Laboratories often move samples between tube racks and well plates whose spacings differ, which today means working one tube at a time.
We need a battery-powered eight-channel pipette whose tip spacing the user changes in the hand.

1. Each channel handles 2 to 120 µL, set in steps of 0.2 µL or finer. A full volume is drawn within 2 s, with an error of no more than 2%.
2. Spacing runs from 9 mm (96-well plates, tip racks) through 13.1 mm (48-well plates) to 14 mm (tube racks). Each tip lands within 1 mm of its well's centre. Changing takes at most 6 N from a finger.
3. The user presets two spacings and finds both again without looking. A 10 N push must not shift them.
4. It takes our clip tips: cup bore 4.45 mm, tapering to 3.3 mm over the last 1.6 mm; three sprung barbs on a 3.8 mm circle, about 6.5 mm above the cup's end; collar 7.2 mm.
5. One level push of at most 60 N loads eight tips. Each needs up to 5 N to push off. A press of at most 5 N removes all eight, at any spacing.
6. The parts that carry the tips come off without opening the body and survive autoclaving at 121 °C. The outside is wiped with 70% ethanol.
7. One tip seat survives a 15 N sideways knock at its end.
8. It suits either hand and weighs at most 450 g. Display, finger support and start control each turn at least 45° both ways and stay put.
9. The foot is at most 155 mm long and 45 mm wide. Height without tips is at most 280 mm.
10. One charge lasts 300 fill, dispense and eject cycles over an eight-hour day. It charges from 5 V USB or our stand, whose sprung contacts meet the display's sides 58 mm apart.
11. We need 4,000 a year, as a premium instrument.
12. We make laboratory instruments, with plastics moulding and light metalwork. Mould core pins may not exceed 12 diameters. Assembly is by hand.

---

## What the numbers demand

Eight tips at 5 N need 40 N to strip, yet the user may press with only 5 N. Removal therefore needs power.

A row at 14 mm spans 98 mm. I design for 14.2 mm, so the span runs from 63 to 99.4 mm. If the row opens to both sides, each end tip moves 3.5 × 5.2 = 18.2 mm. With one end fixed, the other would travel 36.4 mm and the closed row would sit off centre.

An error of 2% at 120 µL is 2.4 µL per channel. One drive for all channels cannot correct them singly, so the pistons must match.

## Choices that shape the layout

| Question | Option | Result |
|---|---|---|
| Where the pistons sit | Above each tip, on a long bar | A tilt of 0.1 mm over a 30 mm guide shifts the end pistons 0.17 mm, or 1.6 µL. Rejected |
| | In a ring of 9 mm radius in the handle, with hoses | The same tilt gives 0.3 µL. Chosen |
| Piston diameter | 2.5 mm | 27 mm stroke; a 2.7 mm bore about 43 mm deep needs a 16-diameter core pin. Rejected |
| | 5 mm | One motor step moves 0.205 µL. Rejected |
| | 3.5 mm | 14 mm stroke, 0.1 µL a step. Chosen |
| Spreading the row | Flat plate with slanted grooves | At 45° the plate is about 25 mm wide and moves 18 mm; with walls that needs 47 mm of foot. Rejected |
| | Lazy tongs | Fit over the carriers. Chosen |
| Stripping the tips | Thumb lever | 47 N over 7 mm, at 5 N, means 66 mm of thumb travel. Rejected |
| | Pump motor running past home | No second motor. Chosen |

## One motor, two jobs

A bought linear stepper turns 7.5° a step on a 0.5 mm lead: 0.0104 mm × 9.62 mm² = 0.1 µL. The 14 mm above home sweeps 135 µL, which leaves a reserve for stretch of the air cushion. The first 1.5 mm below home blows out the last drop.

Each piston runs through an O-ring in a 5.25 mm seat: 0.875 mm of room for a 1 mm cord, or 12.5% squeeze. A steel plate closes the seats. A gasket pushes every cylinder up against the plate.

For 11 mm more, a rod under the piston bar pushes a lever. The rod acts 103 mm from the pivot and the yoke's pin 67 mm, so the yoke moves about 7.2 mm. The yoke lowers a slotted bar that carries eight sleeves. These start 0.5 mm above the tips; the barbs need 6 mm to come free.

The force is (40 N for the tips + 7 N for the return springs) × 67/103 = 31 N. With seal and lever friction I estimate 42 N of the motor's 50 N.

## Keeping eight gaps equal

The carriers run on two 4 mm rods. A bush at a 9 mm pitch could be only 9 mm long. I give each carrier a 14 mm bush on one rod and a 3.96 mm eye on the other, and turn every second carrier round so that they nest. With 0.03 mm of play, a tip end 50 mm below its seat moves 0.03/14 × 82 = 0.18 mm.

Play adds up along tongs driven from one end. Two racks and a pinion therefore move the rear carrier opposite to the front one, and forks in the body hold the middle rivets.

The slider drives the front carrier through steel blades, 11 mm from the bush's axis. The bush would jam only above a friction of 14/(2 × 11) = 0.64. Two sprung pads of 4.5 N each hold the chosen spacing.

Each preset stop has a toothed shoe that a spring pulls up into racks under the toe cover. A notch is 0.87 mm of slide, or a quarter millimetre of pitch. Pressing the rear stop's button lowers its screw toward the yoke. With a beam 0.5 mm taller the screw would clear it by less than 0.01 mm; this one leaves 0.5 mm.

## The end that meets the tip

The fitting's lower O-ring stands 4.65 mm across in the tip's 4.45 mm cup, a squeeze of 10%. The barbs hook behind a 4.4 mm nose, on a ramp of 34° that lets the sleeve push them off. A 2 mm hexagon key unscrews the fitting through its sleeve. PEEK suits the autoclave; the FKM must be a steam-resistant grade.

A single core pin through the 33 mm airway would be 21 diameters long. Two pins meeting in the middle are about 11 of their mean diameter, but with ends of 1.29 mm they would be 12.8 of that. The bore therefore narrows only from 1.6 to 1.4 mm, which gives 16.5/1.4 = 11.8 but leaves just 0.35° of draft a side.

## Pieces and how 4,000 a year are made

| Pieces | Material | Process and what it asks |
|---|---|---|
| Shells, covers, slider, hook, pod, neck, bezel | PC-ABS | Injection moulding; draft, cored bosses |
| Carriers, cylinders | PPS-GF40 | Moulded; carrier stems turned and bushes reamed, seal seats bored |
| Tip fittings | PEEK | Moulded; seal grooves turned, so no parting line crosses a seal |
| Ejector sleeves | PP medical | Split mould |
| Chassis, piston bar, ejector bar, pinion | PA6-GF30 | Moulded |
| Track | PBT-GF30 | Moulded; rod seats drilled in one jig |
| Racks, stops, brake pads, trigger | Acetal | Straight-pull moulds |
| Sixteen links | Stainless 304 | Stamped: 64,000 a year |
| Yoke, lever cheeks, blades, seal plate, keeper | Stainless 304 | Laser-cut; blades folded |
| Pistons | Stainless 316 | Headed, ground. An error of 0.01 mm in diameter is 0.6% of volume |
| Guide rods | Stainless 420 | Hardened, ground |
| Elbows, nipples | Stainless 304 | Capillary tube, cut or bent |
| Keymat | Silicone | Pressed |
| Charging contacts | Brass C260 | Headed, gold plated |
| Rivets, springs | Stainless 304 | Headed and ground; coiled |
| Push rod, roller | Stainless 303, phosphor bronze | Turned |
| Eject keys | ABS | Straight-pull moulds |
| Gasket, window | Silicone, PC | Laser-cut, die-cut |
| Circuit boards, battery pad | FR4, foam | Etched and fitted with parts; die-cut |

Motor, display, cell, switches, O-rings, hoses, screws, dowels, inserts and clips are bought.

## Building it by hand

1. Rivet the tongs. Build track, racks, carriers and rods, then add the tongs, lever, yoke and ejector bar.
2. Stack gasket, cylinders, seals and plate on the chassis; add pistons and motor.
3. Join row and pump with the hoses, and test for leaks while everything is in reach.
4. Build the head, hook, trigger pod and toe cover as groups.
5. Lay all groups in the left shell and close the right one with five screws.
6. Screw in the fittings. Add blades, brakes, slider and battery, then calibrate by weighing.

## Check against the brief

| Need | Verdict |
|---|---|
| 2 to 120 µL, 0.2 µL steps | Met: 135 µL swept, 0.1 µL a step |
| Full volume in 2 s | To be tested: 600 steps a second |
| Error within 2% | To be tested by weighing |
| 9 to 14 mm | Met: 9 to 14.2 mm |
| Within 1 mm of centre | To be tested. At 13.1 mm the nearest notch puts the end tips 0.4 mm off; tilt and pivot play add to it |
| Spacing force 6 N | To be tested; estimate 4.5 N |
| Two presets that hold 10 N | Two stops: met. Their hold is to be tested: the 3.9 N spring should hold about 15 N at a friction of 0.2 |
| Fits our clip tips | Met on size: a 4.4 mm nose for the 4.45 mm cup, and a ramp 3.8 mm across at a height of 6.55 mm for the barbs |
| Loading 60 N | To be tested; estimate 45 N |
| Removal by a 5 N press | To be tested; the key needs about 3 N |
| Fittings removable, 121 °C | Removal met; autoclave cycles to be tested |
| Ethanol wiping | To be tested |
| 15 N knock | To be tested. I design for 20 N, at which the fitting sees a nominal 65 MPa at its seal grooves, against about 100 MPa for PEEK; the notch effect of their sharp corners must still be worked out, and carrier and rods need proving too |
| Either hand, 450 g | Met: hook and trigger turn equally to both sides; 390 g |
| Turning 45° | Met: hook and trigger ±50°, display ±60°; holding to be tested |
| 155 × 45 mm foot, 280 mm high | Met: 138 × 40 mm, 250 mm |
| 300 cycles a charge | To be tested: a full cycle moves the motor 50 mm, or 8 s at 600 steps a second. 300 × 8 s × 3 W = 2 Wh, from 3.7 Wh. A display lit all day would take 1.6 Wh and leave the circuit board 0.1 Wh, so the controller darkens it 10 s after the last movement or key press. With three such waits a cycle it takes 300 × 38 s × 0.2 W = 0.6 Wh, which leaves 1.1 Wh |
| Stand contacts, USB | Contact spacing met at 58.4 mm; charging to be tested |
| Premium cost | Not costed |
| Core pins, hand assembly | Cylinder pins met at 29.8/3.7 = 8 diameters, those of the chassis pillars at 31/2.7 = 11.5; the fitting's pins met at 11.8 diameters, and its moulding is to be tested; assembly time not costed |

Two weak spots come from my own choices. Stripping leaves only about 8 N of motor thrust in reserve, and depends on friction in the tips. Before release, the thrust must be measured at stripping speed; if it falls short, the motor must step more slowly there or give way to a stronger one. The hoses run from an estimated 44 to 116 mm, so dead air differs by up to 81 µL between channels. Under a 30 mm liquid column that is 0.3% of 81 µL, or 0.24 µL, which one motor cannot trim out. It is 0.2% of a full volume, against the 2% allowed for all errors together; if weighing shows that this difference takes the error past 2%, the short channels need longer hoses.

design.py (build123d, millimetres) builds the pieces and their assembly, and ends with product, the parts list, where each made piece names the folder of its shop programs. Its other words: bodies: what moves as one, the first standing still; joins: how the copies of a body hold; joints: a tree, each at 0 in the pose drawn; after: joints that move first; holds_by: the pair that keeps a setting, or hand, or load; loose: taken away before the rest moves; stops: copies that meet at the end of a range; loops: pins that close a linkage; couples: gears, screws, belts and cables; followers: pushed along until they touch; springs: their two ends; cables: drawn only; order: each copy with the way it comes from, and how far; show: about six seconds of the product at work; stands: false if it is held, hung or bolted down; along: threaded on before the wire is fixed; pushed: stays until it is moved on; bends: pressed aside as the other moves; limbs: a latch, tab or flap that bends as part of its piece; yearly: how many are made in a year; spec: the ratings, loads, sizes and flows of such a product. Part 1 of 3:

FILE: design.py
"""Electronic eight-channel pipette, 2 to 125 microlitres, with a tip spacing of 9 to 14.2 mm.

X runs across, Y toward the toe, Z up from the ends of the fittings."""
from functools import cache
from math import acos, copysign, cos, degrees, pi, radians, sin, tan

from build123d import *


# Row of tips; closed, it meets 96-well plates and tip racks (SBS pitch 9)
CHANNELS, PITCH, PITCH_CLOSED = 8, 14.2, 9
ROW = [((CHANNELS - 1) / 2 - i) * PITCH for i in range(CHANNELS)]
TRAVEL = (CHANNELS - 1) / 2 * (PITCH - PITCH_CLOSED)

# Body. A row is: z, front, back, half width, front radius, back radius, rise of its plane outward
WALL, DRAFT, RIB = 2, 0.7, 1.3
SOLE, CREASE, LEDGE, SEAM, TOE_TOP, TOP = 16, 34, 41.6, 59, 66, 181
TOE_BASE, TOE_SHOULDER, TOE_FRONT = 14.5, 13.3, 67
SKIRT = [(SOLE, 66, -66, 11.5, 4, 8, 0.015), (25, 68, -67.6, 15.4, 4.5, 10.5, 0), (CREASE, 69, -68.5, 18, 5, 12, 0)]
BAND = [SKIRT[-1], (LEDGE, 69, -67.6, 18, 5, 12, -0.11)]
TOE = [(37, 68.6, -45, TOE_BASE + 0.2, 4, 4, 0), (SEAM, TOE_FRONT, -45, TOE_SHOULDER, 4, 4, -0.012)]
HANDLE = [(LEDGE, -23.5, -67.6, 18, 10, 12, -0.11), (72, -15, -61.2, 17.6, 10.5, 13, -0.05), (103, -6.8, -52.7, 17.1, 12, 14, 0),
          (134, 1.3, -43.2, 16.6, 13.5, 14.5, 0), (165, 8.6, -33.4, 16, 14.5, 15.5, 0)]
COLLAR = [HANDLE[-1], (170.5, 9.8, -32.7, 16.1, 14.6, 16, 0), (176, 11, -34, 16.7, 14.8, 17, 0), (TOP, 12, -37.3, 17.6, 15, 18.5, -0.012)]
TOP_WALL, RAIL, RAIL_EDGE = 2.3, 1.2, 10.2
NOSE_Y, NOSE_STEP = 62, 0.5
LIP_IN, LIP_H, LEAD_IN = 1.1, 0.9, 0.6  # the lips along the seams, and the chamfers of the seats
BODY_SCREWS = [(64.2, 30), (-56.5, 65), (-19.5, 76), (1.3, 151), (-25.5, 172.5)]
BODY_PINS = [(62.6, 43.5), (-63.3, 30), (-36.3, 143)]  # the first boss guides the yoke
SCREW, PILOT, CLEAR, BOSS, WELL, WELL_FLOOR = 2.2, 1.7, 2.4, 4.8, 4.6, 3  # for screws in plastic
SMALL_SCREW, SMALL_PILOT = 1.8, 1.4

# Track, guide rods, carriers and lazy tongs; their holes are reamed, and rods and pivots greased
TRACK_Z, TRACK_FLOOR, TRACK_W, TRACK_L, TRACK_POST, TRACK_TOP, TRACK_RIB_Y = 24, 2.4, 22, 121.6, 3.4, 35.8, 59
GUIDE_D, GUIDE_X, GUIDE_Z, GUIDE_PLAY, PIVOT_PLAY, PLAY = 4, 6.5, 32.2, 0.03, 0.02, 0.2
CARRIER_Z, TOWER, BUSH_D, BUSH_L = 20, 6.4, 6.2, 14
EYE_L = 2 * (PITCH_CLOSED - PIVOT_PLAY) - BUSH_L
STEM, STEM_TOP, CLIP_GROOVE, CLIP_D, CLIP_T = 4, 41.7, 3.2, 7, 0.6
ARM, LINK_W, LINK_T, LINK_GAP, LINK_Z = 8.5, 6.6, 0.8, 0.05, 36
RIVET_HEAD, RIVET_HEAD_H, RIVET_HOLE, RIVET_TAIL, RIVET_SET, RIVET_SET_H = 3.4, 2, 2.5, 1.7, 2.6, 0.5
LINK_ANGLE, LINK_ANGLE_CLOSED = (degrees(acos(p / 2 / ARM)) for p in (PITCH, PITCH_CLOSED))
CLIP_Z = LINK_Z + 2 * LINK_T + LINK_GAP + 0.15
RIVETS = [(s * ARM * sin(radians(LINK_ANGLE)), y - PITCH / 2) for y in ROW[:-1] for s in (1, -1)]

# Racks and pinion that tie the rear carrier to the front one
MODULE, TEETH, SHIFT, PRESSURE_ANGLE, BACKLASH, GEAR_W, PINION_X = 0.5, 12, 0.3, 20, 0.03, 2.5, 8.5
PITCH_R, GEAR_Z, GEAR_BACK = MODULE * TEETH / 2, TRACK_Z + TRACK_FLOOR + 0.1, 5.25
DOWEL, DOWEL_L, DOWEL_BORE, DOWEL_SEAT = 2, 5, 2.05, 1.98

# Air ducts: steel tubes bonded into cylinders and carriers, and a hose of 2 x 1.2 stretched over each pair
TUBE, TUBE_CHAMFER, AIRWAY, SOCKET_L, STUB, ELBOW_R, ELBOW_TURN = 1.5, 0.15, 1, 3.5, 4, 3, 30
ELBOW_END = (ELBOW_R + STUB, 0, ELBOW_R + 0.1)
HOSE, HOSE_R, LANES, COMB_Y = 2, 5, (7.8, 3.6, 9.9, 5.7), 10
HOSE_Z = STEM_TOP + ELBOW_END[2] + 2 * HOSE_R

NOSE, NOSE_L, NOSE_END, NOSE_TAPER, CLIP_NECK, CLIP_RAMP, SHANK = 4.4, 6.1, 3.3, 1.6, 3.6, 0.6, 4.6
SEAL_Z, SEAL_ID, SEAL_ROOT, SEAL_GROOVE, CORD = 4.6, 2.6, 2.65, 1.2, 1
FITTING_BORE, FITTING_SEAT, HEX_KEY, HEX_DEPTH = 1.6, 28, 2, 2.8
THREAD, THREAD_PITCH, THREAD_L, STEM_SEAL_ID, STEM_SEAL_Z = 4, 0.75, 5, 3, 25.6
TAP_DEPTH, DRILL_DEPTH = THREAD_L + 1.2, THREAD_L + 2.4
SLEEVE_Z, SLEEVE_BORE, SLEEVE_NECK, SLEEVE_CONE, SLEEVE_FLANGE = 7.8, 5, 6.3, 7.5, 8.2
SLEEVE_MOUTH = 6
PLATE_T, PLATE_W, PLATE_L, BAR_W, BAR_H = 2, 18, 122.6, 14.4, 7.6
LEG_Y, LEG_W, LEG_FOOT, YOKE_T, PIN_Z, POST_W = 57.2, 3.6, SOLE + 0.3, 2, 18.8, 8
SHOULDER_Z, BEAM_LOW, BEAM_END, BEAM_TOP, MAST_TOP, YOKE_END, EJECT = 43, 53.5, 57.5, 59.7, 73.5, 60.1, 7.3
LEVER_PIVOT, LEVER_PIN, CHEEK_T, CHEEK_X, ROLLER_D = (62.7, 54.7), (-4, 56.6), 1, YOKE_T / 2 + 0.1, 6
EJECTOR_SPRING = dict(wire=0.45, outer=5.4, active_coils=12, free_length=23, fitted_length=SHOULDER_Z - TRACK_Z - TRACK_FLOOR)

TIP_TOP, TIP_COLLAR, TIP_WALL, TIP_BORE, TIP_MOUTH, TIP_RIM, TIP_LEAD, TIP_OFF = SLEEVE_Z - 0.5, 7.2, 0.5, 4.45, 4.85, 5.8, 0.6, 8
BARBS, BARB_BORE, BARB_ARC, BARB_ROOT = 3, 3.8, 36, 2.4

# Slider, its blades and its stops
ARCH_Y, ARCH_W, BAND_L, WING_Z, WING_FRONT, WING_BACK, WING_OFF = 39.4, 8.6, 22, 40.4, 63, -6, 3.2
SLIDER_SCREWS, SCREW_Z, WING_X, SLIDER_THREAD, SLIDER_HEAD = (23.5, 8.3), 44.5, 17.5, 1.6, 3
WINDOW, POINTER = [(15.5, 56), (4.5, 56), (0.8, 48.8), (11.5, 48.8)], 7
BLADE_Z, BLADE_T, BLADE_R, EAR_X, EAR_TOP, EAR_Y, FINGER_W = 40.3, 1.6, 1.6, 14.55, 47.3, (4.5, 27.5), 9
BEND_Y, SPINE_Y, FINGER_X = 14.5, 43.7, 10
BRAKE, BRAKE_FLOOR, PAD_X, PAD_D, PAD_T, PAD_GIVE = (16, 50.3), 8.4, 14.03, 4.2, 2, 0.6
BRAKE_SPRING = dict(wire=0.45, outer=4, active_coils=3, free_length=5.3, fitted_length=PAD_X - PAD_T - BRAKE_FLOOR)
STOP_L, STOP_T, STOP_EDGE, STOP_SLOT, STOP_PRESS, COVER_BACK = 11.6, 1.3, 0.9, 4.4, 0.9, -22.5
STOPS = [ARCH_Y + (BAND_L + STOP_L) / 2, ARCH_Y - (BAND_L + STOP_L) / 2 - TRAVEL]
BUTTON_W, BUTTON_L, BUTTON_Z, BUTTON_H, BUTTON_T = 13.5, 9.6, 68.4, 3, 1
RACK_Z, RACK_W, NOTCHES, TOOTH_H, SHOE_L, SHOE_T, SHOE_KEY, SHOE_SINK = 63.9, 10.4, 21, 0.7, 7, 1.5, 1.8, 0.9
TOOTH_PITCH = TRAVEL / NOTCHES  # a notch for each quarter millimetre of pitch
SPRING_SEAT, COVER_HOOKS, HOOK_L = TOE_TOP + 0.6, (50, 18, -12), 8
STOP_SPRING = dict(wire=0.45, outer=5, active_coils=3, free_length=6.9, fitted_length=BUTTON_Z + BUTTON_H - BUTTON_T - SPRING_SEAT)

# Pump, measured along its own axis, which leans with the handle
LEAN, PUMP_Y, PUMP_Z = 16, -40, 66
PUMP = Pos(0, PUMP_Y, PUMP_Z) * Rot(-LEAN, 0, 0)
PISTON, PISTON_L, PISTON_HEAD, PISTON_HEAD_H, RING_R = 3.5, 33, 4.5, 1.2, 9  # a full step of the motor sweeps 0.1 microlitre
FILL, BLOW_OUT, OVERTRAVEL = 14, 1.5, 12.5  # 135 microlitres above home: 125, the air cushion's stretch, and a reserve
CUSHION_ID, CUSHION_CORD, CUSHION_H, CUSHION_GROOVE, GASKET_T, GASKET_H = 16, 1.5, 1.2, 1.3, 1, 0.85
CYLINDER_L, CYLINDER_D, CYLINDER_HEAD, CYLINDER_HEAD_H, SEAT, SEAT_H = 34.2, 5.8, 6.8, 2.75, 5.25, 1.1
FLOOR_U, FLOOR_T, SPIGOT, PILLAR_R, PILLAR_D, SEAL_SCREW_R, MOTOR_U = 26.5, 2, 26.6, 16, 5.4, 14.5, 66
CYLINDER_TOP = FLOOR_U + FLOOR_T + GASKET_H + CYLINDER_HEAD_H
SEAL_PLATE_D, SEAL_PLATE_EAR, SEAL_PLATE_T, PISTON_BAR_D, PISTON_BAR_T, KEEPER_D, KEEPER_T = 25.6, 5.6, 1.6, 24.4, 3.6, 22, 1
BAR_U = CYLINDER_TOP + SEAL_PLATE_T + OVERTRAVEL
ROD_D, ROD_L, ROD_THREAD, ROD_THREAD_L, TOMMY, TOMMY_U = 5, 43, 3, 7, 2, -40
MOTOR_D, MOTOR_H, MOTOR_FLANGE, SHAFT = 25, 16, 1, 3.5
ROLLER = tuple((PUMP * Pos(0, -1.4, BAR_U - ROD_L - BLOW_OUT - ROLLER_D / 2)).position)[1:]  # it rolls across the middle of the rod's end
SENSOR_U, SENSOR_T, SENSOR_RIBS, SENSOR_PLUG, TRIGGER_PLUG = 88, 1, (-5, 5), (4.2, 7.5), (-4.2, 7.5)
SENSOR_OUTLINE = [(13, -8), (13, 8), (8, 12.5), (-8, 12.5), (-13, 8), (-13, -8)]
RING = PolarLocations(RING_R, CHANNELS, 180 / CHANNELS).locations
SEAL_SCREWS = PolarLocations(SEAL_SCREW_R, 2, 45).locations
PILLARS = PolarLocations(PILLAR_R, 2, 90).locations

# Finger hook, trigger and neck
HOOK_Y, HOOK_Z, HOOK_RING, HOOK_FLANGE, HOOK_GROOVE, HOOK_BORE, HOOK_SWING = -9, 158.4, 27.6, 25.6, 21, 18.4, 50
HOOK_W, HOOK_R, HOOK_T, HOOK_ROOT, TONGUE_W, TONGUE_TOP, POD_TONGUE = 14, 16.2, 2.8, 17.6, 13, 4.1, 2.3
SWIVEL_CORD, SWIVEL_SQUEEZE, LUG_W, LEAD_X, RING_END = 1.5, 0.25, 6, 2.6, -2.6
POD_RING_Z = 2 * TONGUE_TOP + 0.1
HOOK, POD_RING, POD_ON_HOOK = Pos(0, HOOK_Y, HOOK_Z), Pos(0, 0, POD_RING_Z) * Rot(0, 180, 0), Pos(0, 28.2, 10.2) * Rot(-102, 0, 0)
POD = HOOK * POD_ON_HOOK
POD_W, POD_H, POD_L, TRIGGER_W, TRIGGER_H, TRIGGER_PRESS, SWITCH, SWITCH_U = 12, 14, 9, 6.4, 9.4, 1.3, 6, -7.4
NECK_Y, NECK_D, NECK_GROOVE, NECK_BORE, NECK_FLATS, NECK_SPIGOT, NECK_DEPTH, NECK_SWING = -6, 24, 19, 15.5, 13, 21.2, 11.2, 60

# Head: x across, y up the face, z out of it
TILT, HEAD_Y, HEAD_Z = 33, 2, 218.5
HEAD = Pos(0, HEAD_Y, HEAD_Z) * Rot(TILT, 0, 0)
PLAN = [(0, -43.5), (9, -41.7), (16.6, -36.2), (22, -27), (25, -14), (26.5, 5), (27, 25), (26.7, 42), (25.7, 50), (23, 54.8), (18, 57), (9, 58.2), (0, 58.5)]
RIM, BACK, FACE_BEND, FACE_DROP, FACE_T = -4.5, -19, -5, 3, 1.5
SCREEN_W, SCREEN_L, SCREEN_Y, WINDOW_T, WINDOW_R, FRAME_Z = 38.6, 46.6, 22.4, 1.2, 0.6, -2.2
DISPLAY, BATTERY, BATTERY_PAD, BATTERY_Y = (41, 51, 2.4), (34, 42, 7), (24, 32, 2), 21  # the pad takes the cell's swelling
BOARD_Z, BOARD_T, SWITCH_H, KEY_GAP, MAT_T = -8.7, 1.2, 1.9, 0.25, 0.6
MAT_TOP = BOARD_Z + BOARD_T + SWITCH_H + KEY_GAP + MAT_T
BOARD_OUTLINE = [(5.5, -38.9), (12.5, -35.5), (18.6, -27), (22, -14), (22, 48), (16.5, 55), (4.6, 56), (3.6, 56.6)]
PLUGS, CONTACT_PADS = {"motor": (-10, -8), "sensor": (0, -8), "battery": (9, -7), "display": (-10, 38)}, [(19.5, 13), (-19.5, 13)]
HEAD_SCREWS = [(s * x, y) for x, y in ((13, 51.6), (17.6, -17.6)) for s in (1, -1)]
LID_W, LID_L, LID_T, LID_SCREWS = 38, 55, 1.6, (BATTERY_Y - 24.4, BATTERY_Y + 24.4)
CONTACT_Y, CONTACT_Z, TAB_W, TAB_IN, TAB_OUT = 6.5, -10.3, 7, 25.2, 28
CONTACT_D, CONTACT_H, CONTACT_SHANK, CONTACT_HOLE, CONTACT_L = 4.4, 1.2, 2, 2.05, 5
CROSS_Y, KEY_RISE, KEY_PRESS, KEY_ROCK, KEY_R, KEY_SLANT = -21, 2.1, 0.5, 6, 1.2, 54
ARROW_KEY = [(0, 1.6), (5.2, 10.4), (0, 11.6), (-5.2, 10.4)]
SOFT_KEY = [(9.3, -9.3), (11.6, -15), (19.6, -12.4), (20.6, -9.5)]
EJECT_KEY = [(3.6, -36.8), (6.2, -39), (13, -35.2), (17.8, -29), (20.5, -22.7), (16.2, -21.6), (11.8, -27.4)]
KEY_CENTRES = [(0, CROSS_Y + 7.5), (0, CROSS_Y - 7.5), (7.5, CROSS_Y), (-7.5, CROSS_Y), (14.5, -11.8), (-14.5, -11.8), (12.8, -30.4), (-12.8, -30.4)]
NECK_SEAT_Y = (NECK_Y - HEAD_Y + BACK * sin(radians(TILT))) / cos(radians(TILT))
NECK_SCREWS, NECK_HOLE_L = [(s * 8.8, NECK_SEAT_Y + y) for y in (-5, 1.8) for s in (1, -1)], 6.7
NECK = Pos(0, NECK_Y, TOP)
UP = (Align.CENTER, Align.CENTER, Align.MIN)


def turned(*profile):
    """A round solid about Z from corners (diameter, z)."""
    return Solid.revolve(Face(Wire.make_polygon([(d / 2, 0, z) for d, z in profile])), 360, Axis.Z)


def block(x0, x1, y0, y1, z0, z1):
    return Solid.make_box(abs(x1 - x0), abs(y1 - y0), abs(z1 - z0), Plane((min(x0, x1), min(y0, y1), min(z0, z1))))


def wedge(x0, x1, y0, y1, z0, z1, draft=DRAFT):
    """A block that widens from x0 to x1 by the draft."""
    grow = (x1 - x0) * tan(radians(draft))
    ends = [[(x, y0 - g, z0 - g), (x, y1 + g, z0 - g), (x, y1 + g, z1 + g), (x, y0 - g, z1 + g)] for x, g in ((x0, 0), (x1, grow))]
    return Solid.make_loft([Wire.make_polygon(end) for end in ends], ruled=True)


def drawn(y0, y1, z, lean=DRAFT):
    """A slab across the product, from y0 to y1 at height z, that narrows upward by the lean."""
    corners = [(-30, y + way * h * tan(radians(lean)), z + h) for y, way, h in ((y0, 1, -35), (y1, -1, -35), (y1, -1, 15), (y0, 1, 15))]
    return Solid.extrude(Face(Wire.make_polygon(corners)), (60, 0, 0))


def across(y, z):
    """The place of a round feature whose axis points to +X."""
    return Pos(0, y, z) * Rot(0, 90, 0)


def both_sides(points):
    return [*points, *((-x, y) for x, y in reversed(points) if x)]


def socket(z):
    """Corners of the socket for a bonded tube, from its mouth at z down to the airway."""
    return [(TUBE + 0.1, z), (TUBE + 0.1, z - SOCKET_L), (AIRWAY, z - SOCKET_L)]


# ---------------------------------------------------------------- body

def half_section(row, inset, lift=0):
    z, front, back, half, r_front, r_back, rise = row
    front, back, half, r_front, r_back = front - inset, back + inset, half - inset, r_front - inset, r_back - inset
    seam, at = (-0.5 if inset else 0), lambda x, y: (x, y, z + lift + rise * x)

    def corner(end, r, way):
        poles = [(seam, end), (half - 0.75 * r, end - way * 0.03 * half), (half, end - way * 0.3 * r), (half, end - way * 1.15 * r)]
        return [at(*p) for p in poles]

    a, b = corner(front, r_front, 1), corner(back, r_back, -1)[::-1]
    return Wire([Edge.make_bezier(*a), Edge.make_line(a[-1], b[0]), Edge.make_bezier(*b), Edge.make_line(b[-1], a[0])])


@cache
def boot(inset=0):
    """The right half of the body as a solid, or the room that lies inset within it."""
    def through(rows, first, last):
        lifts = [first, *[0] * (len(rows) - 2), last]
        return Solid.make_loft([half_section(row, inset, lift) for row, lift in zip(rows, lifts)])

    collar = [*COLLAR[:-1], (TOP, *COLLAR[-2][1:-1], COLLAR[-1][-1])] if inset else COLLAR  # the room does not follow the rim's flare
    body = through(SKIRT, inset, 0).fuse(through(BAND, 0, -inset), through(HANDLE, -inset, 0), through(collar, 0, -inset * TOP_WALL / WALL))
    return body.fuse(through(TOE, 0, -inset * RAIL / WALL))


def saddle_section(offset, y, bottom, side=None):
    """The toe's cross-section, grown by offset on top and by side at the flanks."""
    side = offset if side is None else side
    lean = (TOE_BASE - TOE_SHOULDER) / (SEAM - WING_Z)
    x, top = TOE_SHOULDER + side, TOE_TOP + offset
    foot = x + lean * (SEAM - bottom)
    half = [(x, SEAM), (x - 0.3, TOE_TOP - 2.5 + offset), (8.5 + side, top), (0, top)]
    right, left = ([(s * u, y, z) for u, z in half] for s in (1, -1))
    base = Wire.make_polygon([left[0], (-foot, y, bottom), (foot, y, bottom), right[0]], close=False)
    return Wire([Edge.make_bezier(*right), Edge.make_bezier(*left[::-1]), *base.edges()])


def saddle(offset, y0, y1, bottom=30, side=None):
    return Solid.extrude(Face(saddle_section(offset, y0, bottom, side)), (0, y1 - y0, 0))


def hook_slot():
    """The sector that the tongues of hook and pod sweep; its ends are the stops, and their rings shut it from within."""
    end = [(Rot(0, 0, -HOOK_SWING) * Pos(TONGUE_W / 2, r)).position for r in (10, 20)]
    corners = [(-1, end[0].Y), tuple(end[0])[:2], tuple(end[1])[:2], (end[1].X, 22), (-1, 22)]
    slot = Solid.extrude(Face(Wire.make_polygon(corners)), (0, 0, TONGUE_TOP + POD_TONGUE - 0.8))
    return HOOK * Pos(0, 0, 1.1) * (slot & Solid.make_cylinder(HOOK_ROOT + 1, POD_RING_Z))


def shell_openings():
    """What opens through the seam: for the ejector bar, the toe cover, whose front hooks end at a step, the neck and the hook."""
    return [block(-1, BAR_W / 2 + 0.25, -LEG_Y - 3.35, LEG_Y + 3.35, SOLE - 1, SOLE + WALL + 1),
            block(-1, RAIL_EDGE, COVER_BACK - 0.2, COVER_HOOKS[0] + HOOK_L / 2 + 0.15, SEAM - RAIL - 0.25, SEAM + 1),
            block(-1, RAIL_EDGE - 2, 0, TOE_FRONT - WALL - 0.5, SEAM - RAIL - 0.25, SEAM + 1),
            saddle(0.1, COVER_BACK - 0.2, COVER_BACK + 12) & block(-1, 20, -40, 0, SEAM, 70),
            NECK * Pos(0, 0, -TOP_WALL - 0.5) * Solid.make_cylinder(NECK_GROOVE / 2 + SWIVEL_CORD - SWIVEL_SQUEEZE, 4),
            hook_slot()]


def screw_well(top, floor, through):
    """A screw's well and clearance hole, from outside at z = top down to z = -through."""
    return turned((0, -through), (CLEAR, -through), (CLEAR, floor), (WELL, floor), (WELL + (top - floor) * 0.02, top), (0, top))


def shell_wells():
    return [across(*at) * screw_well(20, WELL_FLOOR, 0) for at in BODY_SCREWS]


def brake_well():
    return across(*BRAKE) * turned((0, BRAKE_FLOOR), (PAD_D + 0.1, BRAKE_FLOOR), (PAD_D + 0.3, 18), (0, 18))


def seat(x0, x1, z0, z1):
    """A notch in a rib at y = 0, from its chamfered mouth at x0 to x1."""
    corners = [(x0 - LEAD_IN, z0 - 2 * LEAD_IN), (x0 + LEAD_IN, z0), (x1, z0), (x1, z1), (x0 + LEAD_IN, z1), (x0 - LEAD_IN, z1 + 2 * LEAD_IN)]
    return Solid.extrude(Face(Wire.make_polygon([(x, -2, z) for x, z in corners])), (0, 4, 0))


def rib(x0, z0, z1):
    return wedge(x0, 19, -RIB / 2, RIB / 2, z0, z1)


def lip(inset, x0, x1, inner=WALL):
    """The inner part of the wall along the seam, from x0 to x1."""
    outside, inside = (boot(i).faces().sort_by(Axis.X)[0] for i in (inset, inner))
    return extrude(Pos(x0 - outside.center().X, 0) * (outside - inside), x1 - x0, dir=(1, 0, 0), mode=Mode.PRIVATE)


def shell_ribs():
    """Seats for the track, the front rack, the ejector, the hoses, the brake, the pump, the sensor board and the swivels."""
    fork_z, fork_y, cheek = CLIP_Z + 0.3, RIVET_HEAD / 2 + 0.1, CHEEK_X + CHEEK_T + 0.15
    with BuildPart() as ribs:
        track = TRACK_W / 2 + 0.1, TRACK_Z - 0.1
        add([Pos(0, s * TRACK_RIB_Y) * (rib(7.8, TRACK_Z - 3.5, TRACK_TOP + 4) - seat(7.8, *track, TRACK_TOP + 0.1)) for s in (1, -1)])
        add(rib(10, TRACK_Z - 3.5, GEAR_Z + GEAR_W + 2.5).cut(seat(10, *track, GEAR_Z), seat(10, PINION_X + GEAR_BACK + 0.1, GEAR_Z - 0.15, GEAR_Z + GEAR_W + 0.15)))
        # the fork that holds the middle of the tongs
        add(wedge(CLIP_D / 2 + 0.3, 16.5, -fork_y - 5, fork_y + 5, fork_z, fork_z + 1.5, 0.55) - Pos(0, 0, fork_z + 0.75) * Rot(90, 0, 0) * seat(CLIP_D / 2 + 0.3, 9.3, -fork_y, fork_y))
        # the yoke's rear guide and its stop, the lever's pivot, and a comb that holds the long hoses and steadies the lever
        add([Pos(0, -LEG_Y) * rib(YOKE_T / 2 + 0.15, SHOULDER_Z + 2, BEAM_LOW), wedge(0, 19, -70, -YOKE_END - 0.3, BEAM_LOW - EJECT - RIB, BEAM_LOW - EJECT)])
        add(across(*LEVER_PIVOT) * turned((DOWEL + 0.15, cheek), (4.2, cheek), (4.6, 19), (0, 19), (0, 6.3), (DOWEL + 0.07, 6.3)))
        add([wedge(x, 19, y + 1.5, 70, z - 1, z + 1) for x, (y, z) in ((cheek, LEVER_PIVOT), (0, BODY_PINS[0]))])
        add(Pos(0, COMB_Y, HOSE_Z) * (rib(cheek, -3.5, 3.5) - seat(cheek, 9, -HOSE / 2, HOSE / 2)))
        add(across(*BRAKE) * turned((0, BRAKE_FLOOR - 1.2), (PAD_D + 2.4, BRAKE_FLOOR - 1.2), (PAD_D + 2.6, 15), (0, 15)))
        # decks: under the chassis, over the motor's flange, in the grooves of hook and pod, round the neck's spigot
        for place, low, thick, bore in ((PUMP, FLOOR_U - RIB - 0.15, RIB, SPIGOT + 0.2), (PUMP, MOTOR_U + MOTOR_FLANGE + 0.1, RIB, MOTOR_D + 0.3),
                                        *((HOOK, z - 0.85, 1.7, HOOK_GROOVE + 2 * (SWIVEL_CORD - SWIVEL_SQUEEZE)) for z in (0, POD_RING_Z)),
                                        (NECK, 0.5 - NECK_DEPTH, RIB, NECK_SPIGOT + 0.2)):
            add(place * (wedge(0, 19, -32, 26, low, low + thick, 0.6) - Solid.make_cylinder(bore / 2, 6, Plane((0, 0, low - 2)))))
        add(PUMP * block(-1, 2.3, -PILLAR_R - 2.3, PILLAR_R + 2.3, MOTOR_U, MOTOR_U + 4), mode=Mode.SUBTRACT)
        slot = seat(10.3, SENSOR_OUTLINE[0][0] - 0.95, -0.1, SENSOR_T + 0.1)
        add([PUMP * Pos(0, y, SENSOR_U) * (rib(10.3, -2, SENSOR_T + 2) - slot) for y in SENSOR_RIBS])
        # the stop for the neck's lug
        a, b = ((Rot(0, 0, NECK_SWING) * Pos(LUG_W / 2, -r)).position for r in (NECK_D / 2 + 0.3, 19))
        with BuildSketch(Plane((0, NECK_Y, TOP - TOP_WALL - 2.2))):
            Polygon((a.X, a.Y), (b.X, b.Y), (20, b.Y), (20, a.Y + 1.8), (a.X + 0.3, a.Y + 1.5), align=None)
        extrude(amount=3, dir=(0, 0, 1))
        add([across(*at) * turned((0, 0), (BOSS, 0), (BOSS + 0.4, 19), (0, 19)) for at in BODY_SCREWS + BODY_PINS])
        add(boot(WALL / 2), mode=Mode.INTERSECT)
    return ribs.part


@cache
def plain_shell():
    with BuildPart() as shell:
        add(boot())
        add(boot(WALL), mode=Mode.SUBTRACT)
        add(shell_ribs())
        add(shell_openings(), mode=Mode.SUBTRACT)
        # the top falls away at the back
        add(Pos(0, -25, TOP) * Rot(3.5, 0.8, 0) * block(-1, 20, -15, 5, 0, 4), mode=Mode.SUBTRACT)
        # the slit for the drive blade, bevelled for its bend, and the shallow guide line above it
        low, high = BLADE_Z - 0.15, BLADE_Z + BLADE_T + 0.25
        with BuildSketch(Plane.XZ.offset(TRAVEL + 0.5 - BEND_Y)):
            Polygon((11, low), (16, low), (16, high + 2.6), (13.5, high), (11, high), align=None)
        extrude(amount=SPINE_Y + TRAVEL + 1 - BEND_Y, dir=(0, 1, 0), mode=Mode.SUBTRACT)
        add([block(TOE_BASE - 0.7, 16, WING_BACK + 14, WING_FRONT - 1, 46, 47), brake_well()], mode=Mode.SUBTRACT)
        # the flank ends in a shallow step behind the nose
        with BuildSketch(Plane.XZ.offset(-NOSE_Y)):
            with BuildLine():
                flank = Spline(*[(half - NOSE_STEP, z) for z, _, _, half, *_ in SKIRT])
                Polyline(flank @ 1, ((flank @ 1).X, LEDGE), (20, LEDGE), (20, SOLE), flank @ 0)
            make_face()
        extrude(amount=10, dir=(0, 1, 0), mode=Mode.SUBTRACT)
    return shell.part


def make_left_shell():
    with BuildPart() as shell:
        add(plain_shell())
        add(lip(LIP_IN - 0.1, -1, LIP_H + 0.1, WALL + 0.2), mode=Mode.SUBTRACT)
        add([across(*at) * turned((0, -1), (PILOT + 0.1, -1), (PILOT - 0.1, 8), (0, 8)) for at in BODY_SCREWS], mode=Mode.SUBTRACT)
        add([across(*at) * turned((0, -1), (2.2, -1), (2.08, 4), (0, 4)) for at in BODY_PINS], mode=Mode.SUBTRACT)
    return shell.part.mirror(Plane.YZ)


def make_right_shell():
    with BuildPart() as towers:
        add([across(*at) * turned((0, 1.5), (6.6, 1.5), (7, 19), (0, 19)) for at in BODY_SCREWS])
        add(boot(WALL / 2), mode=Mode.INTERSECT)
    with BuildPart() as shell:
        add([plain_shell(), towers.part, lip(LIP_IN, -LIP_H, 0.3, WALL + 0.1).cut(*shell_openings())])
        add([across(*at) * turned((0, -2.5), (1.7, -2.5), (2, -2), (2, 1), (0, 1)) for at in BODY_PINS])
        add(shell_wells(), mode=Mode.SUBTRACT)
    return shell.part


# ---------------------------------------------------------------- toe cover, stops and slider

def teeth(places, z, way):
    def tooth(y, x):
        corners = [(x, y + u, z + way * h) for u, h in ((-0.39, -0.1), (0.39, -0.1), (0.04, TOOTH_H - 0.08), (-0.04, TOOTH_H - 0.08))]
        return Solid.extrude(Face(Wire.make_polygon(corners)), ((RACK_W - STOP_SLOT) / 2 - 0.4, 0, 0))

    return [tooth(y, x) for y in places for x in (STOP_SLOT / 2 + 0.2, 0.2 - RACK_W / 2)]


def make_toe_cover():
    slot_back, slot_front, closed = STOPS[1] - STOP_L / 2 - 0.3, STOPS[0] + STOP_L / 2 + 0.3, (STOPS[0] - TRAVEL, STOPS[1])
    with BuildPart() as cover:
        add(saddle(0, COVER_BACK - 1, TOE_FRONT + 1, 50) & drawn(COVER_BACK, TOE_FRONT, SEAM))
        fillet(faces().sort_by(Axis.Y)[-1].edges().sort_by(Axis.Z)[1:], 3.5)
        split(bisect_by=Plane.XY.offset(SEAM))
        add(saddle(-1.8, -30, 70) & drawn(COVER_BACK - 1, TOE_FRONT - 2.5, SEAM) & block(-20, 20, -30, 70, 0, RACK_Z), mode=Mode.SUBTRACT)
        # hooks that reach under the rails of the shells
        with BuildSketch(Plane.XZ):
            Polygon((RAIL_EDGE - 1.5, SEAM - 2.6), (RAIL_EDGE + 0.9, SEAM - 2.6), (RAIL_EDGE + 0.9, SEAM - RAIL - 0.15), (RAIL_EDGE - 0.1, SEAM - RAIL - 0.15),
                    (RAIL_EDGE - 0.1, SEAM), (TOE_SHOULDER, SEAM), (TOE_SHOULDER, TOE_TOP), (RAIL_EDGE - 1.8, TOE_TOP), align=None)
            mirror(about=Plane.YZ)
        strips = extrude(amount=TOE_FRONT, both=True, mode=Mode.PRIVATE)
        add([strip & drawn(y - HOOK_L / 2, y + HOOK_L / 2, SEAM, -DRAFT) & saddle(-0.9, -30, 70) for y in COVER_HOOKS for strip in strips.solids()])
        add(block(-STOP_SLOT / 2, STOP_SLOT / 2, slot_back, slot_front, SEAM, 70), mode=Mode.SUBTRACT)
        add(teeth([start + (i - 3.5) * TOOTH_PITCH for start in closed for i in range(NOTCHES + 8)], RACK_Z, -1))
        # a tick at every second notch, half a millimetre of pitch, for either stop
        skin = saddle(1, -10, 62) - saddle(-0.3, -11, 63, 20)
        ticks = [(start + 2 * i * TOOTH_PITCH, 7.5 if i % 2 else 9.5) for start in closed for i in range(NOTCHES // 2 + 1)]
        add([skin & block(s * 6, s * x, y - 0.25, y + 0.25, SEAM, 70) for y, x in ticks for s in (1, -1)], mode=Mode.SUBTRACT)
    return cover.part


def make_stop_base():
    with BuildPart() as base:
        add(saddle(STOP_T, -STOP_L / 2, STOP_L / 2, side=STOP_EDGE))
        with BuildSketch(Plane.XY.offset(TOE_TOP)):
            RectangleRounded(BUTTON_W - 2 * BUTTON_T - 0.4, BUTTON_L - 2 * BUTTON_T - 0.4, 2.2)
        extrude(amount=BUTTON_Z + 0.5 - TOE_TOP)
        split(bisect_by=Plane.XY.offset(SEAM + 0.3))
        add(saddle(0.02, -STOP_L, STOP_L), mode=Mode.SUBTRACT)
        # lugs in the cover's slot pass the slider's push to the shoe at the level of its teeth
        add([block(0.1 - STOP_SLOT / 2, STOP_SLOT / 2 - 0.1, s * (SHOE_L / 2 + 0.1), s * STOP_L / 2, TOE_TOP - 2.9, TOE_TOP + 0.5) for s in (1, -1)])
        add(turned((0, SEAM), (4.1, SEAM), (4.1, SPRING_SEAT), (5.4, SPRING_SEAT), (5.4, 72), (0, 72)), mode=Mode.SUBTRACT)
        # an index line on each shoulder
        below = saddle(STOP_T - 0.25, -1, 1, side=STOP_EDGE - 0.2)
        add([block(s * (BUTTON_W / 2 + 0.5), s * 12, -0.25, 0.25, SEAM, 70) - below for s in (1, -1)], mode=Mode.SUBTRACT)
    return base.part


def make_stop_button():
    top, stem_end = BUTTON_Z + BUTTON_H, RACK_Z - TOOTH_H + SHOE_KEY
    with BuildPart() as button:
        with BuildSketch(Plane.XY.offset(BUTTON_Z)):
            RectangleRounded(BUTTON_W, BUTTON_L, 3.3)
        extrude(amount=BUTTON_H, taper=2)
        fillet(faces().sort_by(Axis.Z)[-1].edges(), 1.5)
        with BuildSketch(Plane.XY.offset(BUTTON_Z)):
            RectangleRounded(BUTTON_W - 2 * BUTTON_T, BUTTON_L - 2 * BUTTON_T, 2.4)
        extrude(amount=BUTTON_H - BUTTON_T, taper=2, mode=Mode.SUBTRACT)
        add(turned((SMALL_PILOT + 0.05, stem_end), (3.7, stem_end), (3.85, top - BUTTON_T), (SMALL_PILOT - 0.05, top - BUTTON_T)))
    return button.part


def make_stop_shoe():
    """Its teeth are pulled up into the racks of the cover."""
    top = RACK_Z - TOOTH_H
    with BuildPart() as shoe:
        add(block(-RACK_W / 2, RACK_W / 2, -SHOE_L / 2, SHOE_L / 2, top - SHOE_T, top))
        add(block(0.1 - STOP_SLOT / 2, STOP_SLOT / 2 - 0.1, -SHOE_L / 2, SHOE_L / 2, top, top + SHOE_KEY))
        add(teeth([i * TOOTH_PITCH for i in range(-3, 4)], top, 1))
        with Locations(Pos(0, 0, top - SHOE_T) * Rot(180, 0, 0)):
            CounterBoreHole(SMALL_SCREW / 2 + 0.1, SMALL_SCREW, SHOE_SINK)
    return shoe.part


def slider_room():
    """The toe's passage, wider where the wings go on past the stops, with a hollow under the arch and a pocket for the ear of each blade."""
    pocket = Solid.make_loft([Wire.make_polygon([(s * (EAR_X + BLADE_T + (g - 0.2) * 0.6), y + e * g, z)
                                                 for s, y, e in ((1, EAR_Y[0], -1), (1, EAR_Y[1], 1), (-1, EAR_Y[1], 1), (-1, EAR_Y[0], -1))])
                              for z, g in ((WING_Z - 1, 0.3), (EAR_TOP + 0.2, 0.15))], ruled=True)
    wide = saddle(0.2, -20, 80, side=STOP_EDGE + 0.2) - drawn(STOPS[1] + STOP_L / 2 + 0.8, ARCH_Y + BAND_L / 2 - 0.3, SEAM, -DRAFT)
    hollow = Solid.make_loft([saddle_section(0.1 + 4.2 * h, ARCH_Y + 2.3 * u, 30, 0.1 + 3 * h) for u, h in ((-1, 0), (-0.3, 1), (0.3, 1), (1, 0))], ruled=True)
    return saddle(0.25, -20, 80).fuse(pocket, hollow, *wide.solids())


def slider_holes(side):
    """The window, its pointer and the countersunk holes of the right (1) or left (-1) wing."""
    clear, sink = SLIDER_THREAD + 0.2, SLIDER_HEAD + 0.2
    with BuildPart() as holes:
        with BuildSketch(Plane.YZ.offset(13)):
            Polygon(*WINDOW[::-1], align=None)
        extrude(amount=6, dir=(1, 0, 0), taper=-8)
        add(across(POINTER, WINDOW[-1][1] - 1.5) * turned((0, WING_X - 0.55), (1, WING_X - 0.55), (1.3, 19), (0, 19)))
        add([across(y, SCREW_Z) * turned((0, 15), (clear, 15), (clear, WING_X - 0.86), (sink, WING_X - 0.16), (sink, 19), (0, 19)) for y in SLIDER_SCREWS])
    return holes.part if side > 0 else holes.part.mirror(Plane.YZ)


def make_slider():
    front, back, shoulder = ARCH_Y + BAND_L / 2, ARCH_Y - BAND_L / 2, SEAM - 0.3
    with BuildPart() as slider:
        add(saddle(2.1, -10, 70, side=WING_OFF))
        with BuildSketch(Plane.YZ):
            Polygon((WING_BACK, WING_Z), (WING_FRONT, WING_Z), (WING_FRONT - 0.8, shoulder), (front, shoulder), (front - 0.15, 70),
                    (back + 0.15, 70), (back, shoulder), (WING_BACK + 7.5, shoulder), (WING_BACK + 2.5, 49), align=None)
        extrude(amount=25, both=True, mode=Mode.INTERSECT)
        # the arch that the fingers take
        add(Solid.make_loft([saddle_section(1.9 + 4.8 * h, ARCH_Y + u * ARCH_W / 2, WING_Z, WING_OFF - 0.2 + 2.7 * h)
                             for u, h in ((-1, 0), (-0.55, 0.6), (0, 1), (0.55, 0.6), (1, 0))]))
        add([slider_room(), slider_holes(1), slider_holes(-1)], mode=Mode.SUBTRACT)
    return slider.part


def make_brake_pad():
    """A spring in each shell presses one against the slider's wing, which keeps the pitch."""
    stem, end = BRAKE_SPRING["outer"] - 2 * BRAKE_SPRING["wire"] - 0.2, BRAKE_FLOOR + PAD_GIVE - PAD_X
    with BuildPart() as pad:
        add(turned((0, end), (stem - 0.2, end), (stem, -PAD_T), (PAD_D, -PAD_T), (PAD_D, -0.4), (2.5, 0), (0, 0)))
    return pad.part


def blade_outline():
    """The blade's level part: a spine that runs in the slit, and inside the toe a finger whose notch takes the front carrier's stem."""
    edge, y, root, notch = TOE_BASE - 0.3, ROW[0], EAR_X - BLADE_R, STEM / 2 + 0.05
    return [(8, BEND_Y), (root, BEND_Y), (root, EAR_Y[1]), (root - 0.8, EAR_Y[1]), (root - 0.8, EAR_Y[1] + BLADE_T), (edge, EAR_Y[1] + BLADE_T),
            (edge, SPINE_Y), (FINGER_X + 1.5, SPINE_Y), (FINGER_X, SPINE_Y + 0.4), (FINGER_X, y + FINGER_W / 2), (0.2, y + FINGER_W / 2), (0.2, y + notch),
            (2.5, y + notch), (2.5, y - notch), (0.2, y - notch), (0.2, y - FINGER_W / 2), (3, y - FINGER_W / 2), (3, SPINE_Y - 3), (8, SPINE_Y - 10)]


def ear_outline():
    """Corners of the ear, as y and the height over the bend. It reaches back past the bend, so that the wing always covers the slit."""
    top = EAR_TOP - (BLADE_Z + BLADE_T + BLADE_R)
    return [(BEND_Y, 0), (BEND_Y - BLADE_T, 0), (BEND_Y - BLADE_T, -1), (EAR_Y[0], -1), (EAR_Y[0], top), (EAR_Y[1], top), (EAR_Y[1], 0)]


def make_blade(side):
    """Carries the slider through the slit in the shell."""
    root, centre = EAR_X - BLADE_R, BLADE_Z + BLADE_T + BLADE_R
    with BuildPart() as blade:
        with BuildSketch(Plane.XY.offset(BLADE_Z)):
            Polygon(*blade_outline(), align=None)
        extrude(amount=BLADE_T, dir=(0, 0, 1))
        with BuildSketch(Plane.XZ.offset(-BEND_Y)):
            with Locations((root, centre)):
                Circle(BLADE_R + BLADE_T)
                Circle(BLADE_R, mode=Mode.SUBTRACT)
                Rectangle(5, 5, align=(Align.MIN, Align.MAX), mode=Mode.INTERSECT)
        extrude(amount=EAR_Y[1] - BEND_Y, dir=(0, 1, 0))
        with BuildSketch(Plane.YZ.offset(EAR_X)):
            Polygon(*[(y, centre + h) for y, h in ear_outline()], align=None)
        extrude(amount=BLADE_T, dir=(1, 0, 0))
        add([across(y, SCREW_Z) * Solid.make_cylinder(SLIDER_THREAD / 2, 20) for y in SLIDER_SCREWS], mode=Mode.SUBTRACT)
    return blade.part if side > 0 else blade.part.mirror(Plane.YZ)


# ---------------------------------------------------------------- the row

def lengthwise(side):
    """The place of the right (1) or left (-1) guide rod, with its axis along Y."""
    return Pos(side * GUIDE_X, 0, GUIDE_Z) * Rot(-90, 0, 0)


def make_track(drilled=True):
    """Its posts hold the guide rods. Its floor carries racks and pinion and guides the yoke's legs; the slot backs the carriers against a knock."""
    with BuildPart() as track:
        with BuildSketch(Plane.XY.offset(TRACK_Z)):
            RectangleRounded(TRACK_W, TRACK_L, 1)
            Rectangle(TOWER + 0.3, 2 * ROW[0] + TOWER + 0.3, mode=Mode.SUBTRACT)
            with GridLocations(0, 2 * LEG_Y, 1, 2):
                Rectangle(YOKE_T + PLAY, LEG_W + PLAY, mode=Mode.SUBTRACT)
        extrude(amount=TRACK_FLOOR)
        with BuildSketch(Plane.XY.offset(TRACK_Z + TRACK_FLOOR)):
            with GridLocations(2 * GUIDE_X + 0.4, TRACK_L - TRACK_POST - 0.2, 2, 2):
                RectangleRounded(7.4, TRACK_POST, 0.5)
        extrude(amount=TRACK_TOP - TRACK_Z - TRACK_FLOOR, taper=DRAFT)
        if drilled:
            add([lengthwise(s) * Cylinder(GUIDE_D / 2, TRACK_L, mode=Mode.PRIVATE) for s in (1, -1)], mode=Mode.SUBTRACT)
            with Locations((PINION_X, 0, GEAR_Z)):
                Hole(DOWEL_SEAT / 2)
    return track.part


def make_guide_rod():
    with BuildPart() as rod:
        Cylinder((GUIDE_D - GUIDE_PLAY) / 2, TRACK_L - 0.4)
    return rod.part


def make_carrier(machined=True):
    """A long bush on one rod keeps it upright, and an eye on the other from rolling. Every second one is turned round, so that they nest; closed, bush meets eye."""
    stem, bore, end = STEM - PIVOT_PLAY if machined else STEM + 0.3, SHANK + 0.05, FITTING_SEAT + DRILL_DEPTH
    core, tapped = THREAD - THREAD_PITCH, FITTING_SEAT + TAP_DEPTH
    thread = [(core, end), (core, tapped), (THREAD, tapped), (THREAD, FITTING_SEAT)] if machined else [(core - 0.4, end), (core - 0.2, FITTING_SEAT)]
    with BuildPart() as carrier:
        with BuildSketch(Plane.XZ):
            Polygon(*both_sides([(TOWER / 2, CARRIER_Z), (TOWER / 2, LINK_Z)]), align=None)
        extrude(amount=TOWER / 2, both=True, taper=0.6)
        for side, length in ((1, BUSH_L), (-1, EYE_L)):
            with BuildSketch(Plane.XZ):
                with Locations((side * (GUIDE_X - 2), GUIDE_Z)):
                    Rectangle(4, BUSH_D - 1)
            extrude(amount=min(length, TOWER) / 2, both=True, taper=0.6)
            ends = [(BUSH_D - 0.01 * length, s * length / 2) for s in (-1, 1)]
            add(lengthwise(side) * turned((0, -length / 2), ends[0], (BUSH_D, 0), ends[1], (0, length / 2)))
            mouth, waist = (GUIDE_D, GUIDE_D) if machined else (GUIDE_D - 0.4, GUIDE_D - 0.6)
            add(lengthwise(side) * turned((0, -8), (mouth, -8), (waist, 0), (mouth, 8), (0, 8)), mode=Mode.SUBTRACT)
        add(turned((0, LINK_Z - 0.5), (stem, LINK_Z - 0.5), (stem, CLIP_Z), (CLIP_GROOVE, CLIP_Z), (CLIP_GROOVE, CLIP_Z + CLIP_T + 0.05),
                   (stem, CLIP_Z + CLIP_T + 0.05), (stem, STEM_TOP), (0, STEM_TOP)))
        # the plain bore takes the fitting's bending, and its O-ring
        add(turned((0, STEM_TOP), *socket(STEM_TOP), (AIRWAY, end + 0.7), *thread, (bore, FITTING_SEAT),
                   (bore, CARRIER_Z + 0.6), (bore + 0.45, CARRIER_Z - 0.1), (0, CARRIER_Z - 0.1)), mode=Mode.SUBTRACT)
    return carrier.part


def make_elbow():
    with BuildPart() as elbow:
        with BuildLine(Plane.XZ):
            FilletPolyline((0, -SOCKET_L), (0, ELBOW_END[2]), ELBOW_END[::2], radius=ELBOW_R)
        with BuildSketch(Plane.XY.offset(-SOCKET_L)):
            Circle(TUBE / 2)
            Circle(AIRWAY / 2, mode=Mode.SUBTRACT)
        sweep()
        chamfer(faces().sort_by(Axis.X)[-1].outer_wire().edges(), TUBE_CHAMFER)
    return elbow.part


def make_rack(way):
    """Its eye takes an end carrier's tower. The rear one (1) reaches forward inside the pinion, the front one (-1) back outside it.
    They are in time when both eyes lie over the ends of the track's slot."""
    back, datum = (PINION_X - way * r for r in (GEAR_BACK, PITCH_R + SHIFT * MODULE))
    step, eye, crest, end = pi * MODULE, TOWER / 2 + 1.3, datum + way * MODULE, ROW[0] + 5.5 + 2 * way
    gap = [(datum + way * h, s * (step / 4 + BACKLASH / 2 + h * tan(radians(PRESSURE_ANGLE)))) for s in (-1, 1) for h in (-1.25 * MODULE, MODULE)[::s]]
    toothed = [(x, ROW[0] + k * step + y) for k in range(-14, 2) for x, y in gap]
    arm = [(back, 0), (crest, 0)] if way > 0 else [(back, 1 - eye), (0, 1 - eye), (0, eye - 1), (crest - 3, eye - 1), (crest, eye + 2)]
    with BuildPart() as rack:
        with BuildSketch():
            Polygon(*[(x, way * y) for x, y in (*arm, *toothed, (crest, end), (back + way * 0.6, end), (back, end - 1.5))], align=None)
        extrude(amount=GEAR_W, dir=(0, 0, 1))
        with BuildSketch():
            RectangleRounded(2 * eye, 2 * eye, 1)
        extrude(amount=GEAR_W)
        with BuildSketch():
            Rectangle(TOWER + 0.04, TOWER + 0.04)
        extrude(amount=GEAR_W, mode=Mode.SUBTRACT)
    return rack.part

def make_pinion(drilled=True):
    angle = radians(PRESSURE_ANGLE)
    base, tip, root = PITCH_R * cos(angle), PITCH_R + (SHIFT + 0.9) * MODULE, PITCH_R + (SHIFT - 1.25) * MODULE
    thick = (pi / 2 + 2 * SHIFT * tan(angle) - BACKLASH / MODULE) / TEETH + tan(angle) - angle
    rolls = [acos(base / tip) * i / 4 for i in (0, 2, 3, 4)]
    flank = [Vector(base / cos(a), 0).rotate(Axis.Z, degrees(thick + a - tan(a))) for a in rolls]
    with BuildSketch() as tooth:
        with BuildLine():
            Spline(*flank)
            Polyline((0, 0), flank[0])
            Line(flank[-1], (flank[-1].X, 0))
            mirror(about=Plane.XZ)
        make_face()
    with BuildPart() as pinion:
        with BuildSketch():
            Circle(root)
            with PolarLocations(0, TEETH):
                add(tooth.sketch)
        extrude(amount=GEAR_W)
        if drilled:
            Hole(DOWEL_BORE / 2)
    return pinion.part


def link_holes(ends, upper):
    """Diameter and place of each hole: upper links turn on the rivets' shoulders, lower ones hold their tails."""
    return [(STEM, 0), *((RIVET_HOLE if upper else RIVET_TAIL, ARM * end) for end in (1, -1)[:ends])]


def make_link(ends, upper):
    with BuildPart() as link:
        with BuildSketch():
            with Locations((0, ARM * (2 - ends) / 2)):
                SlotCenterToCenter(ARM * ends, LINK_W, rotation=90)
            for d, y in link_holes(ends, upper):
                with Locations((0, y)):
                    Circle(d / 2, mode=Mode.SUBTRACT)
        extrude(amount=LINK_T)
    return link.part


def rivet_profile(shoulder=RIVET_HOLE - PIVOT_PLAY):
    """From the tail's root on the lower link up over the head, which is tall enough to run in the shell's fork."""
    head = 2 * LINK_T + LINK_GAP + 0.15
    return [(RIVET_TAIL, LINK_T), (shoulder, LINK_T), (shoulder, head), (RIVET_HEAD, head), (RIVET_HEAD, head + RIVET_HEAD_H - 0.3),
            (RIVET_HEAD - 0.6, head + RIVET_HEAD_H), (0, head + RIVET_HEAD_H)]


def make_rivet():
    with BuildPart() as rivet:
        add(turned((0, -RIVET_SET_H), (RIVET_SET, -RIVET_SET_H), (RIVET_SET, 0), (RIVET_TAIL, 0), *rivet_profile()))
    return rivet.part


def make_fitting(grooved=True):
    """The tip's bore of 4.45 seals on the lower O-ring; its three clips hook behind the nose, on a ramp that the ejector can push them over.
    A hexagon key in the nose unscrews the fitting, which comes out through its sleeve with both rings on it."""
    end = FITTING_SEAT + THREAD_L
    with BuildPart() as fitting:
        add(turned((FITTING_BORE, 0), (NOSE_END, 0), (NOSE, NOSE_TAPER), (NOSE, NOSE_L), (CLIP_NECK, NOSE_L + CLIP_RAMP), (CLIP_NECK, SLEEVE_Z),
                   (SHANK, SLEEVE_Z + 0.8), (SHANK, FITTING_SEAT), (THREAD, FITTING_SEAT), (THREAD, end), (FITTING_BORE, end), (FITTING_BORE - 0.2, end / 2)))
        with BuildSketch():
            RegularPolygon(HEX_KEY / 2 + 0.02, 6, major_radius=False)
        extrude(amount=HEX_DEPTH, mode=Mode.SUBTRACT)
        if grooved:
            add([Pos(0, 0, z - SEAL_GROOVE / 2) * turned((root, 0), (6, 0), (6, SEAL_GROOVE), (root, SEAL_GROOVE))
                 for root, z in ((SEAL_ROOT, SEAL_Z), (STEM_SEAL_ID, STEM_SEAL_Z))], mode=Mode.SUBTRACT)
    return fitting.part


def make_sleeve():
    low, high = SOLE - PLATE_T - 0.05, SOLE + 0.05
    with BuildPart() as sleeve:
        add(turned((SLEEVE_BORE, SLEEVE_Z), (SLEEVE_MOUTH, SLEEVE_Z), (SLEEVE_NECK + 0.2, 11), (SLEEVE_CONE, low - 0.6), (SLEEVE_CONE, low), (SLEEVE_NECK, low),
                   (SLEEVE_NECK, high), (SLEEVE_FLANGE, high), (SLEEVE_FLANGE, high + 1), (SLEEVE_BORE + 0.17, high + 1)))
    return sleeve.part


def make_ejector_bar(drilled=True):
    end = ROW[0] + SLEEVE_FLANGE / 2 + 0.3
    with BuildPart() as bar:
        with BuildSketch(Plane.XY.offset(SOLE - PLATE_T)):
            RectangleRounded(PLATE_W, PLATE_L, 4)
        extrude(amount=PLATE_T)
        fillet(faces().sort_by(Axis.Z)[0].edges(), 0.9)
        # stiffening walls, and a post for each leg of the yoke
        for size in ((BAR_W, 2 * end + 2.6), (POST_W, 2 * LEG_Y + LEG_W + 2.6)):
            with BuildSketch(Plane.XY.offset(SOLE)):
                Rectangle(*size)
            extrude(amount=BAR_H, taper=DRAFT)
        with BuildSketch(Plane.XY.offset(SOLE)):
            Rectangle(BAR_W - 3.6, 2 * end)
        extrude(amount=BAR_H, taper=-DRAFT, mode=Mode.SUBTRACT)
        with BuildSketch(Plane.XY.offset(LEG_FOOT)):
            with Locations((0, LEG_Y), (0, -LEG_Y)):
                Rectangle(YOKE_T + 0.15, LEG_W + 0.4)
        extrude(amount=BAR_H, taper=-0.6, mode=Mode.SUBTRACT)
        with BuildSketch(Plane.XY.offset(SOLE)):
            SlotCenterToCenter(2 * ROW[0] + 0.4, SLEEVE_NECK + PLAY, rotation=90)
            Circle(SLEEVE_CONE / 2 + 0.1)  # the sleeves go in here
        extrude(amount=-PLATE_T, mode=Mode.SUBTRACT)
        if drilled:
            add([across(s * LEG_Y, PIN_Z) * Cylinder(SMALL_PILOT / 2, POST_W, mode=Mode.PRIVATE) for s in (1, -1)], mode=Mode.SUBTRACT)
    return bar.part


def yoke_outline():
    """Two legs, a beam that is deepest under the lever's pin, a mast that the rear boss guides, and a tail that meets the stop."""
    inner, outer, mast, tail = LEG_Y - LEG_W / 2, LEG_Y + LEG_W / 2, BODY_SCREWS[1][0] + BOSS / 2 + 0.1, -YOKE_END - 2
    leg = [(inner - 2.5, BEAM_LOW), (inner - 0.9, BEAM_LOW - 1.6), (inner - 0.9, SHOULDER_Z), (inner, SHOULDER_Z),
           (inner, LEG_FOOT), (outer, LEG_FOOT), (outer, SHOULDER_Z), (YOKE_END, SHOULDER_Z)]
    return [*leg, (YOKE_END, BEAM_END), (25, BEAM_TOP), (-25, BEAM_TOP), (-38, BEAM_END), (mast + 3.4, BEAM_END), (mast + 3.4, MAST_TOP), (mast, MAST_TOP),
            (mast, BEAM_END), (tail, BEAM_END), (tail, BEAM_LOW), (-YOKE_END, BEAM_LOW), *((-y, z) for y, z in reversed(leg))]


def yoke_slot():
    return [(LEVER_PIN[0] + y, LEVER_PIN[1] + z) for y, z in both_sides([(1.8, -DOWEL / 2), (1.8, DOWEL / 2 + PLAY)])]
